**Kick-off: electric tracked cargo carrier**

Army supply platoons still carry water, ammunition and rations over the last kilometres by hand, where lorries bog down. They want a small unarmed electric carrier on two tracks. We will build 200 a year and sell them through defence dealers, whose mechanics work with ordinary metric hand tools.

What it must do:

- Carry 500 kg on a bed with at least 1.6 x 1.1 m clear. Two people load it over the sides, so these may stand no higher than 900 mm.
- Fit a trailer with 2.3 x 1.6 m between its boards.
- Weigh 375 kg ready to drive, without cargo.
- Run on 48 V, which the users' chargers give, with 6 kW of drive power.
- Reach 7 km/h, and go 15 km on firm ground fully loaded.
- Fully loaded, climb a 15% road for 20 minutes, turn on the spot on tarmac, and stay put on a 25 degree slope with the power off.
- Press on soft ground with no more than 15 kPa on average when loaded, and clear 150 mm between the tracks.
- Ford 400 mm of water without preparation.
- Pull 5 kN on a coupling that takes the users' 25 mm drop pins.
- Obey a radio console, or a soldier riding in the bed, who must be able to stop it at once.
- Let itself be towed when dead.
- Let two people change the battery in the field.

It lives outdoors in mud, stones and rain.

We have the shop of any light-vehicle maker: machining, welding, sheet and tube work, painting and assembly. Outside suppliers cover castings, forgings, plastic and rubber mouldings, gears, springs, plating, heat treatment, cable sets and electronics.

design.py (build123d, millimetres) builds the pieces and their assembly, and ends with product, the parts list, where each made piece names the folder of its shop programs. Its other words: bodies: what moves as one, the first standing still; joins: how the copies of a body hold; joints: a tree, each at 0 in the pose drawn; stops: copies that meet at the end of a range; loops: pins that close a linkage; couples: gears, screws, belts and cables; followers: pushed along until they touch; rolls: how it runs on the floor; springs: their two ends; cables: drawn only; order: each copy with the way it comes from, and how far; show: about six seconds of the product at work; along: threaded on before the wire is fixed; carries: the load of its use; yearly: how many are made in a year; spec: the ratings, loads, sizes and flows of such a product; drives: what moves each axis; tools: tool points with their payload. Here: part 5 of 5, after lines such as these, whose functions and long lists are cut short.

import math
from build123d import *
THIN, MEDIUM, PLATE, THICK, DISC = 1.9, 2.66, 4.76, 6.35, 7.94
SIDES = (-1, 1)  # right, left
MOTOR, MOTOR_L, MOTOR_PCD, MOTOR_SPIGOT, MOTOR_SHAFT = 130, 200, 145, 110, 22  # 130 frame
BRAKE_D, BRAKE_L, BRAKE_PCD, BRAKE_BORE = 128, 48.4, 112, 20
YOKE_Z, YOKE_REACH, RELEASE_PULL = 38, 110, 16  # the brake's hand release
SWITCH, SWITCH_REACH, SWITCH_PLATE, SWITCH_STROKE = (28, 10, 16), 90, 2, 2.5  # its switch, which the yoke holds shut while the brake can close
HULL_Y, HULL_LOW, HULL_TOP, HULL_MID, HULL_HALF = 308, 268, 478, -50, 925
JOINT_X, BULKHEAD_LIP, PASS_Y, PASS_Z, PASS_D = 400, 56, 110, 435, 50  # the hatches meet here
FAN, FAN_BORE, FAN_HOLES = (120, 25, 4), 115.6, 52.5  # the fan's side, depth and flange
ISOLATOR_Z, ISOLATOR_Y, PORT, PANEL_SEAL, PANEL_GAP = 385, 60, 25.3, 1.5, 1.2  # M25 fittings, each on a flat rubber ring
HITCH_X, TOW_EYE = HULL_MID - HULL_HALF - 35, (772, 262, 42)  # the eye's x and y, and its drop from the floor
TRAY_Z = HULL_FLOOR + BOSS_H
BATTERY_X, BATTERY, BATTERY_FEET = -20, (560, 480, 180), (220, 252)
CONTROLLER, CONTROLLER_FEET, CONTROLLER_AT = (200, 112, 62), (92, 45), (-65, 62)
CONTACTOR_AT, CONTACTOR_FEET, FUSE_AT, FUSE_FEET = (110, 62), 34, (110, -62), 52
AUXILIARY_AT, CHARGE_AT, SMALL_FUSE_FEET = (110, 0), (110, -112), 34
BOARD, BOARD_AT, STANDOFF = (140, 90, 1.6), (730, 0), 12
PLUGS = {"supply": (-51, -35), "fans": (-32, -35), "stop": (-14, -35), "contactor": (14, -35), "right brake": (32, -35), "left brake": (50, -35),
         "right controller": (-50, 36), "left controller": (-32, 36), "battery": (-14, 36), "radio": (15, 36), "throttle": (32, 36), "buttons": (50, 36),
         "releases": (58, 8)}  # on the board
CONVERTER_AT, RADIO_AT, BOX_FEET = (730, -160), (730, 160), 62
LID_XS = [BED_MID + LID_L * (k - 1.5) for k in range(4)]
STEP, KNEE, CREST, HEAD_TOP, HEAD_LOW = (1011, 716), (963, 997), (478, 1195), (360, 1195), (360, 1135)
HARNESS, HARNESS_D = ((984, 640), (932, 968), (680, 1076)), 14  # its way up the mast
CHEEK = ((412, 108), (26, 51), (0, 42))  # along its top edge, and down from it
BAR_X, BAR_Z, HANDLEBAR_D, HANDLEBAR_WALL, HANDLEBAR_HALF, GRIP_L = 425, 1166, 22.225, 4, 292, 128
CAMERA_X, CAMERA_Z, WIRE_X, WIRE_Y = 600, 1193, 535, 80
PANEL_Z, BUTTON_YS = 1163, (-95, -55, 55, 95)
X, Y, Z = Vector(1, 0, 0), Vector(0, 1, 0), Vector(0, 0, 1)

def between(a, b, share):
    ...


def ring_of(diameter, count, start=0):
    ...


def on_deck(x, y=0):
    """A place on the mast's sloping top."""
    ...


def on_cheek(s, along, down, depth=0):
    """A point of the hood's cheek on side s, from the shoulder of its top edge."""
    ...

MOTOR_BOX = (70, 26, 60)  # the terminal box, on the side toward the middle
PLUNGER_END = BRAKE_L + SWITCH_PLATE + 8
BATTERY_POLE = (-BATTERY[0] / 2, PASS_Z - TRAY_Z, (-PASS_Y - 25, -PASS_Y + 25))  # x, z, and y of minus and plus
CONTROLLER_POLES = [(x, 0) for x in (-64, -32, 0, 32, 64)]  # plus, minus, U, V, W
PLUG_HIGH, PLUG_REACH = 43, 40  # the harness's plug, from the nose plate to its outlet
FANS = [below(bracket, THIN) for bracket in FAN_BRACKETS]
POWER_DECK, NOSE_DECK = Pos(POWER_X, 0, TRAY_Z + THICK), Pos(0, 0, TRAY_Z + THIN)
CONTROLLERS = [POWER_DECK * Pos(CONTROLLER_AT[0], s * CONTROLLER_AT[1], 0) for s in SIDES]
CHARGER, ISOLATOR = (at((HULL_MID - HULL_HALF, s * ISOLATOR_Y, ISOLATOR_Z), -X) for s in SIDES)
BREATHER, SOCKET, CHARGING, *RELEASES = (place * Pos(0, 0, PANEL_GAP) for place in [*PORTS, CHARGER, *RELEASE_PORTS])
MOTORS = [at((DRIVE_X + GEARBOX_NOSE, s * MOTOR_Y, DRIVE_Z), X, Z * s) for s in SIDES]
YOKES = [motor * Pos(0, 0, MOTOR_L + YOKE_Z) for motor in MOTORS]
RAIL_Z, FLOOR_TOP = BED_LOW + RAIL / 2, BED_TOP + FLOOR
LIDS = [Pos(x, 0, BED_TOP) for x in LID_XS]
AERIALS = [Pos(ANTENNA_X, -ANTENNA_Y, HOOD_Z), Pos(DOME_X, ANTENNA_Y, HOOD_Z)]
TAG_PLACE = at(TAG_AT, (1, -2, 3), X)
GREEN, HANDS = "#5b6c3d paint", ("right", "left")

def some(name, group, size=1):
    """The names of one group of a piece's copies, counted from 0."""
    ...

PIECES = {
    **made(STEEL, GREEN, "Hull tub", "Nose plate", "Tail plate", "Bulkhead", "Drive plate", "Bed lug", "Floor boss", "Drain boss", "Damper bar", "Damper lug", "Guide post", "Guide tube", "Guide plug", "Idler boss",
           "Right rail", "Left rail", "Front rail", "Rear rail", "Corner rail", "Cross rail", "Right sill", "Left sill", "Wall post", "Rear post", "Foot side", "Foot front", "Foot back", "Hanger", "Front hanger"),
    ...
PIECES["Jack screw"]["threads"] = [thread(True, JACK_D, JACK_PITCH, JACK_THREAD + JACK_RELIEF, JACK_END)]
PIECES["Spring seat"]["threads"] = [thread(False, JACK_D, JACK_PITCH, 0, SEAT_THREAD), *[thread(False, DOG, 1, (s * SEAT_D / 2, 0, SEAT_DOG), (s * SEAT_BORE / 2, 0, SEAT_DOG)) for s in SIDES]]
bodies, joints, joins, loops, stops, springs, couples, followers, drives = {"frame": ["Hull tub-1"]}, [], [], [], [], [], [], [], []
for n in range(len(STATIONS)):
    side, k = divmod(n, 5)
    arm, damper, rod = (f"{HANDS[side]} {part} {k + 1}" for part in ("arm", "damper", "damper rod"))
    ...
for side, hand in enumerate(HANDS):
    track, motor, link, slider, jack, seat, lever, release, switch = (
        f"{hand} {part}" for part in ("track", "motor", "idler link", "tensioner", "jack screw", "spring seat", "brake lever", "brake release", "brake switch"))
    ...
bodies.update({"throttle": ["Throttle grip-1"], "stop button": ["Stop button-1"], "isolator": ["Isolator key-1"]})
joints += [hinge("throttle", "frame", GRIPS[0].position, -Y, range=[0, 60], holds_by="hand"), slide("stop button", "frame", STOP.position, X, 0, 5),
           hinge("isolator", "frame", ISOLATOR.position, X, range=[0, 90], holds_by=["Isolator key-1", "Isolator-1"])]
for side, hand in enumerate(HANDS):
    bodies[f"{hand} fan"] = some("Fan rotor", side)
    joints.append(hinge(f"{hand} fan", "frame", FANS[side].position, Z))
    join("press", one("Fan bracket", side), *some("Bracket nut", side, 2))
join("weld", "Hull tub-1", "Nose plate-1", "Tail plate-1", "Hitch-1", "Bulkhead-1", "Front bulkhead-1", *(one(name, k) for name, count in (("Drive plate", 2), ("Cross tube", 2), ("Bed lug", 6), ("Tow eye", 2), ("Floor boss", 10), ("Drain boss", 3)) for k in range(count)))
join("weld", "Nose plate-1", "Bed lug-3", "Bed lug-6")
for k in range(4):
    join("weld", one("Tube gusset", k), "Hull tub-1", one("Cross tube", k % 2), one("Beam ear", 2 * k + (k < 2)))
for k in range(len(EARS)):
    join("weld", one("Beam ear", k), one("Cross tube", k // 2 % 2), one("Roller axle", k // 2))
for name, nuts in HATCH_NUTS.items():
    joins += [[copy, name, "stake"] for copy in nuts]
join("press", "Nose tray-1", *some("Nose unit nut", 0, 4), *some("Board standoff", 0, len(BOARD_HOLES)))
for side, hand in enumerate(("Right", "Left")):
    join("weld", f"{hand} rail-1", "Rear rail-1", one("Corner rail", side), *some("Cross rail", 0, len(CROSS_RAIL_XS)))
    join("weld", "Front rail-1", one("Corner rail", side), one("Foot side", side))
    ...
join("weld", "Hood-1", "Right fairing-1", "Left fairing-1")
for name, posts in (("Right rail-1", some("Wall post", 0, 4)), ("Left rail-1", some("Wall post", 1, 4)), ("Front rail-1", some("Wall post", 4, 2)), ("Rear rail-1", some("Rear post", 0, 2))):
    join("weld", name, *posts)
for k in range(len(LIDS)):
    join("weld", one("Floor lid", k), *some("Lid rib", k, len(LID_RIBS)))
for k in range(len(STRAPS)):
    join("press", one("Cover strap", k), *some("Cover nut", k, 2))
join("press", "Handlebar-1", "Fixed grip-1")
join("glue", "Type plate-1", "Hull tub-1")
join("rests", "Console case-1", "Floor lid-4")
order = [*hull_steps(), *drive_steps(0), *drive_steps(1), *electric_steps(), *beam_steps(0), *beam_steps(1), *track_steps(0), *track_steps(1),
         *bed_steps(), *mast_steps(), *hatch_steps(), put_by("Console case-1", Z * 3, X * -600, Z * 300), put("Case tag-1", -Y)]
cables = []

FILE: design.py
def cable(d, colour, *points, ends=("frame", "frame")):
    """A cable along straight runs, with bends of a little over three diameters; ends: the bodies that it begins and ends on."""
    points = [Vector(p) for p in points]
    ways = [(b - a).normalized() for a, b in zip(points, points[1:])]
    through = [(points[0], ways[0])]
    for corner, before, after in zip(points[1:], ways, ways[1:]):
        reach = 3.2 * d * math.tan(math.radians(before.get_angle(after)) / 2)
        through += [(corner - before * reach, before), (corner + after * reach, after)] if reach > 0.5 else []
    through.append((points[-1], ways[-1]))
    cables.append({"d": d, "finish": f"{colour} rubber", "through": [["frame", [round(v, 2) for v in p], [round(v, 4) for v in way]] for p, way in through]})
    cables[-1]["through"][0][0], cables[-1]["through"][-1][0] = ends


def point(place, *offset):
    return (place * Pos(*offset)).position


def over(p, z):
    return Vector(p.X, p.Y, z)


def plug(name):
    return Vector(BOARD_AT[0] + PLUGS[name][0], BOARD_AT[1] + PLUGS[name][1], TRAY_Z + STANDOFF + BOARD[2])


def trunk(k, end, z=400):
    """From a point in the nose, through both bulkheads and past the battery; k: its place in the bundle."""
    dy, dz = ([(0, 0)] + ring_of(29, 9))[k]
    run = [(560, PASS_Y), (325 + dy, PASS_Y), (325 + dy, 278), (-400 - dy, 278), (-400 - dy, PASS_Y), (-530, PASS_Y)]
    return [end, over(end, z), *[Vector(x, y + dy, PASS_Z + dz) for x, y in run]]


POLES = [[point(place, x, y, CONTROLLER[2] + 14) for x, y in CONTROLLER_POLES] for place in CONTROLLERS]
SOCKETS = [[point(place, 60 + dx, 36, CONTROLLER[2] + 10) for dx in (-12, 12, 0)] for place in CONTROLLERS]
FUSE_OUT, FUSE_IN = (point(POWER_DECK, FUSE_AT[0] + s * 30, FUSE_AT[1], 42) for s in SIDES)
CONTACTOR_IN, CONTACTOR_OUT = (point(POWER_DECK, CONTACTOR_AT[0] + s * 14, CONTACTOR_AT[1], 76) for s in SIDES)
ISOLATOR_IN, ISOLATOR_OUT = (point(ISOLATOR, s * 14, 0, -66) for s in SIDES)
MINUS, PLUS = (Vector(BATTERY_X + BATTERY_POLE[0] - 16, y, PASS_Z) for y in BATTERY_POLE[2])
AUXILIARY_OUT, AUXILIARY_IN = (point(POWER_DECK, AUXILIARY_AT[0] - s * 15, AUXILIARY_AT[1], 30) for s in SIDES)
CHARGE_IN, CHARGE_OUT = (point(POWER_DECK, CHARGE_AT[0] + s * 15, CHARGE_AT[1], 30) for s in SIDES)
CHARGE_PLUS, CHARGE_MINUS = (point(CHARGING, s * 5, 0, -30) for s in SIDES)
cable(13, "red", PLUS, PLUS - X * 30, (-430, 9 - PASS_Y, PASS_Z), (-520, 9 - PASS_Y, PASS_Z), over(FUSE_IN, PASS_Z), FUSE_IN)
cable(13, "red", FUSE_OUT, over(FUSE_OUT, ISOLATOR_Z), ISOLATOR_IN + X * 170, ISOLATOR_IN)
cable(13, "red", ISOLATOR_OUT, ISOLATOR_OUT + X * 150, over(CONTACTOR_IN, 430), CONTACTOR_IN)
cable(13, "black", MINUS, MINUS - X * 30, (-430, -9 - PASS_Y, PASS_Z), (-560, -9 - PASS_Y, PASS_Z), (-720, -9 - PASS_Y, 414), over(POLES[0][1], 414), POLES[0][1])
cable(10, "black", POLES[0][1], over(POLES[0][1], 402), over(POLES[1][1], 402), POLES[1][1])
cable(6, "red", FUSE_OUT, over(FUSE_OUT, 360), over(CHARGE_OUT, 360), CHARGE_OUT)
cable(6, "red", CHARGE_IN, over(CHARGE_IN, 345), (-690, -132, 345), (-860, -132, 360), CHARGE_PLUS + X * 35, CHARGE_PLUS)
cable(6, "black", CHARGE_MINUS, CHARGE_MINUS + X * 30, over(POLES[0][1], 392), POLES[0][1])
cable(4, "red", CONTACTOR_IN, over(CONTACTOR_IN, 385), over(AUXILIARY_IN, 385), AUXILIARY_IN)
for side, s in enumerate(SIDES):
    plus, _, *phases = POLES[side]
    cable(10, "red", CONTACTOR_OUT, over(CONTACTOR_OUT, 424), over(plus, 424), plus)
    box = point(MOTORS[side], 0, (MOTOR + MOTOR_BOX[1]) / 2, MOTOR_L - 60)
    for k, (pole, colour) in enumerate(zip(phases, ("yellow", "green", "blue"))):
        end = box + Vector(20 * (k - 1), 0, 28)
        cable(8, colour, pole, over(pole, 398), end - Y * s * (22 + 12 * k), end)
    drop = box + Vector(-60, -s * 24, -20)
    cable(6, "grey", SOCKETS[side][1], over(SOCKETS[side][1], 386), over(drop, 386), drop, box + Vector(0, -s * 24, -20), box - Z * 20)
    cable(6, "grey", *trunk(1 + side, plug(f"{HANDS[side]} controller")), (-690, SOCKETS[side][0].Y, 446), over(SOCKETS[side][0], 446), SOCKETS[side][0])
    cable(3, "red", AUXILIARY_OUT, over(AUXILIARY_OUT, 410), over(SOCKETS[side][2], 410), SOCKETS[side][2])
    coil = point(MOTORS[side], s * BRAKE_D / 2 * math.sqrt(0.5), BRAKE_D / 2 * math.sqrt(0.5), MOTOR_L + 24)
    cable(5, "black", *trunk(3 + side, plug(f"{HANDS[side]} brake")), *[(coil.X, -PASS_Y, 420)] * (s < 0), coil + Vector(0, -s * 22, 22), coil)
    cable(2.5, "black", point(RELEASES[side], 0, 0, -40), point(YOKES[side], 0, YOKE_REACH, -4), ends=[f"{HANDS[side]} brake {part}" for part in ("release", "lever")])
COIL = point(POWER_DECK, CONTACTOR_AT[0], CONTACTOR_AT[1] + 27, 40)
cable(5, "black", *trunk(5, plug("contactor")), (-570, PASS_Y, 400), (-570, PASS_Y, COIL.Z), (COIL.X, PASS_Y, COIL.Z), COIL)
FAN_LEADS = [point(fan, 0, s * (FAN[0] / 2 - 0.2), FAN[1] - 8) for fan, s in zip(FANS, SIDES)]
cable(3, "black", *trunk(8, plug("fans")), FAN_LEADS[1] - Y * 25, FAN_LEADS[1])
cable(3, "black", FAN_LEADS[1], FAN_LEADS[0])
SWITCH_LEADS = [point(motor, 0, SWITCH_REACH + SWITCH[1] / 2, MOTOR_L + PLUNGER_END + 4) for motor in MOTORS]
cable(4, "black", *trunk(9, plug("releases")), (-530, 80, 400), SWITCH_LEADS[1] - Y * 50, SWITCH_LEADS[1])
cable(4, "black", SWITCH_LEADS[1], SWITCH_LEADS[0])
LEADS = [point(NOSE_DECK, CONVERTER_AT[0] + x, CONVERTER_AT[1] + 31, 32) for x in (-30, -15, 20)]
cable(4, "red", *trunk(6, LEADS[0]), (-580, 30, 410), over(AUXILIARY_OUT, 370), AUXILIARY_OUT)
cable(4, "black", *trunk(7, LEADS[1]), (-700, 100, 425), over(POLES[1][1], 400), POLES[1][1])
cable(6, "black", LEADS[2], over(LEADS[2], 355), over(plug("supply"), 355), plug("supply"))
cable(5, "grey", *trunk(0, plug("battery"))[:3], (BATTERY_X - BATTERY_POLE[0] + 12, PASS_Y, PASS_Z))
RADIO = [point(NOSE_DECK, RADIO_AT[0] + x, RADIO_AT[1], 38) for x in (-35, 0, 18, 36)]
cable(5, "grey", plug("radio"), over(plug("radio"), 350), over(RADIO[0], 350), RADIO[0])

# One sleeved harness plugs into the nose plate's socket, passes under the bed's front rail and climbs the mast
ROOT, OUTLET, CLIMB = point(SOCKET, 0, 0, -12), point(SOCKET, PLUG_REACH, 0, PLUG_HIGH), [Vector(x, 0, z) for x, z in HARNESS]
CROWN = CLIMB[-1]
cable(HARNESS_D, "black", OUTLET, OUTLET + X * 15, (900, 0, 542), (975, 0, 542), *CLIMB)
for end in [plug(name) for name in ("stop", "throttle", "buttons")] + RADIO[1:]:
    cable(5, "black", ROOT, over(ROOT, 410), over(end, 365), end)
FORK = CROWN + Vector(-25, 0, 10.7)
cable(5, "black", CROWN, FORK, point(on_deck(CAMERA_X), 0, 0, -40), point(on_deck(CAMERA_X), 0, 0, -14))
for s, aerial in zip(SIDES, AERIALS):
    cable(5, "black", CROWN, FORK, *[point(on_deck(WIRE_X, s * WIRE_Y), 3 * s, 0, z) for z in (-28, 22)], point(aerial, 0, 0, -40), point(aerial, 0, 0, -16))
cable(4, "black", CROWN, FORK, *[point(on_deck(WIRE_X, -WIRE_Y), 3, 0, z) for z in (-28, 18)], (530, -152, 1192), (BAR_X + 50, -152, BAR_Z), (BAR_X + 25, -152, BAR_Z))
cable(5, "black", CROWN, FORK, (540, 25, 1140), (450, 0, 1147), (HEAD_TOP[0] + 47, 0, 1147))
for y in BUTTON_YS:
    cable(3, "black", CROWN, FORK, (530, y / 2, 1136), (407, y, 1140), (407, y, PANEL_Z), (HEAD_TOP[0] + 37, y, PANEL_Z))
cable(3, "#3fa860", on_cheek(-1, *between(*CHEEK[:2], 0.15)), point(TAG_PLACE, 0, 0, 14), point(TAG_PLACE, 0, 0, -6))  # the tag's cord, tied to the hood's cheek

product = {
    "name": "Omich-2 electric tracked cargo carrier", "yearly": 200,
    "pieces": PIECES, "bodies": bodies, "joins": joins, "joints": joints, "loops": loops, "stops": stops, "springs": springs, "couples": couples, "followers": followers,
    "drives": drives, "cables": cables, "order": order,
    "rolls": {"along": [1, 0, 0], "wheels": [["right wheel 3a", "Wheel tyre-5"], ["left wheel 3b", "Wheel tyre-16"]], "driven_by": "right wheel 3a"},
    "tools": [{"on": "Floor lid-2", "at": [LID_XS[1], 0, FLOOR_TOP], "payload_kg": 500}],
    "carries": [{"on": [*some("Bed floor", 0, 2), *some("Floor lid", 0, len(LIDS))], "newtons": 4900}],
    "show": [{"move": {"throttle": 45, "right track": 120, "left track": 120}, "seconds": 1},
             *[{"move": {**{f"{hand} track": 240 + 120 * k for hand in HANDS}, **{f"{hand} arm {n + 1}": (10 if n == 4 else 16) * (n == 4 - k) for hand in HANDS for n in range(5)}}, "seconds": 0.5, "steady": True} for k in range(6)],
             {"move": {"throttle": 0}, "seconds": 0.4}, {"move": {"throttle": 30, "right track": 0, "left track": 0}, "seconds": 2}],
    "spec": {"size": [2040, 1405, None], "grams": 375000, "volts": 48, "watts": 6000,
             "loads": [{"on": "Hitch-1", "newtons": 5000, "way": [-1, 0, 0], "at": [HITCH_X, 0, HULL_LOW - THICK / 2]}]},
}
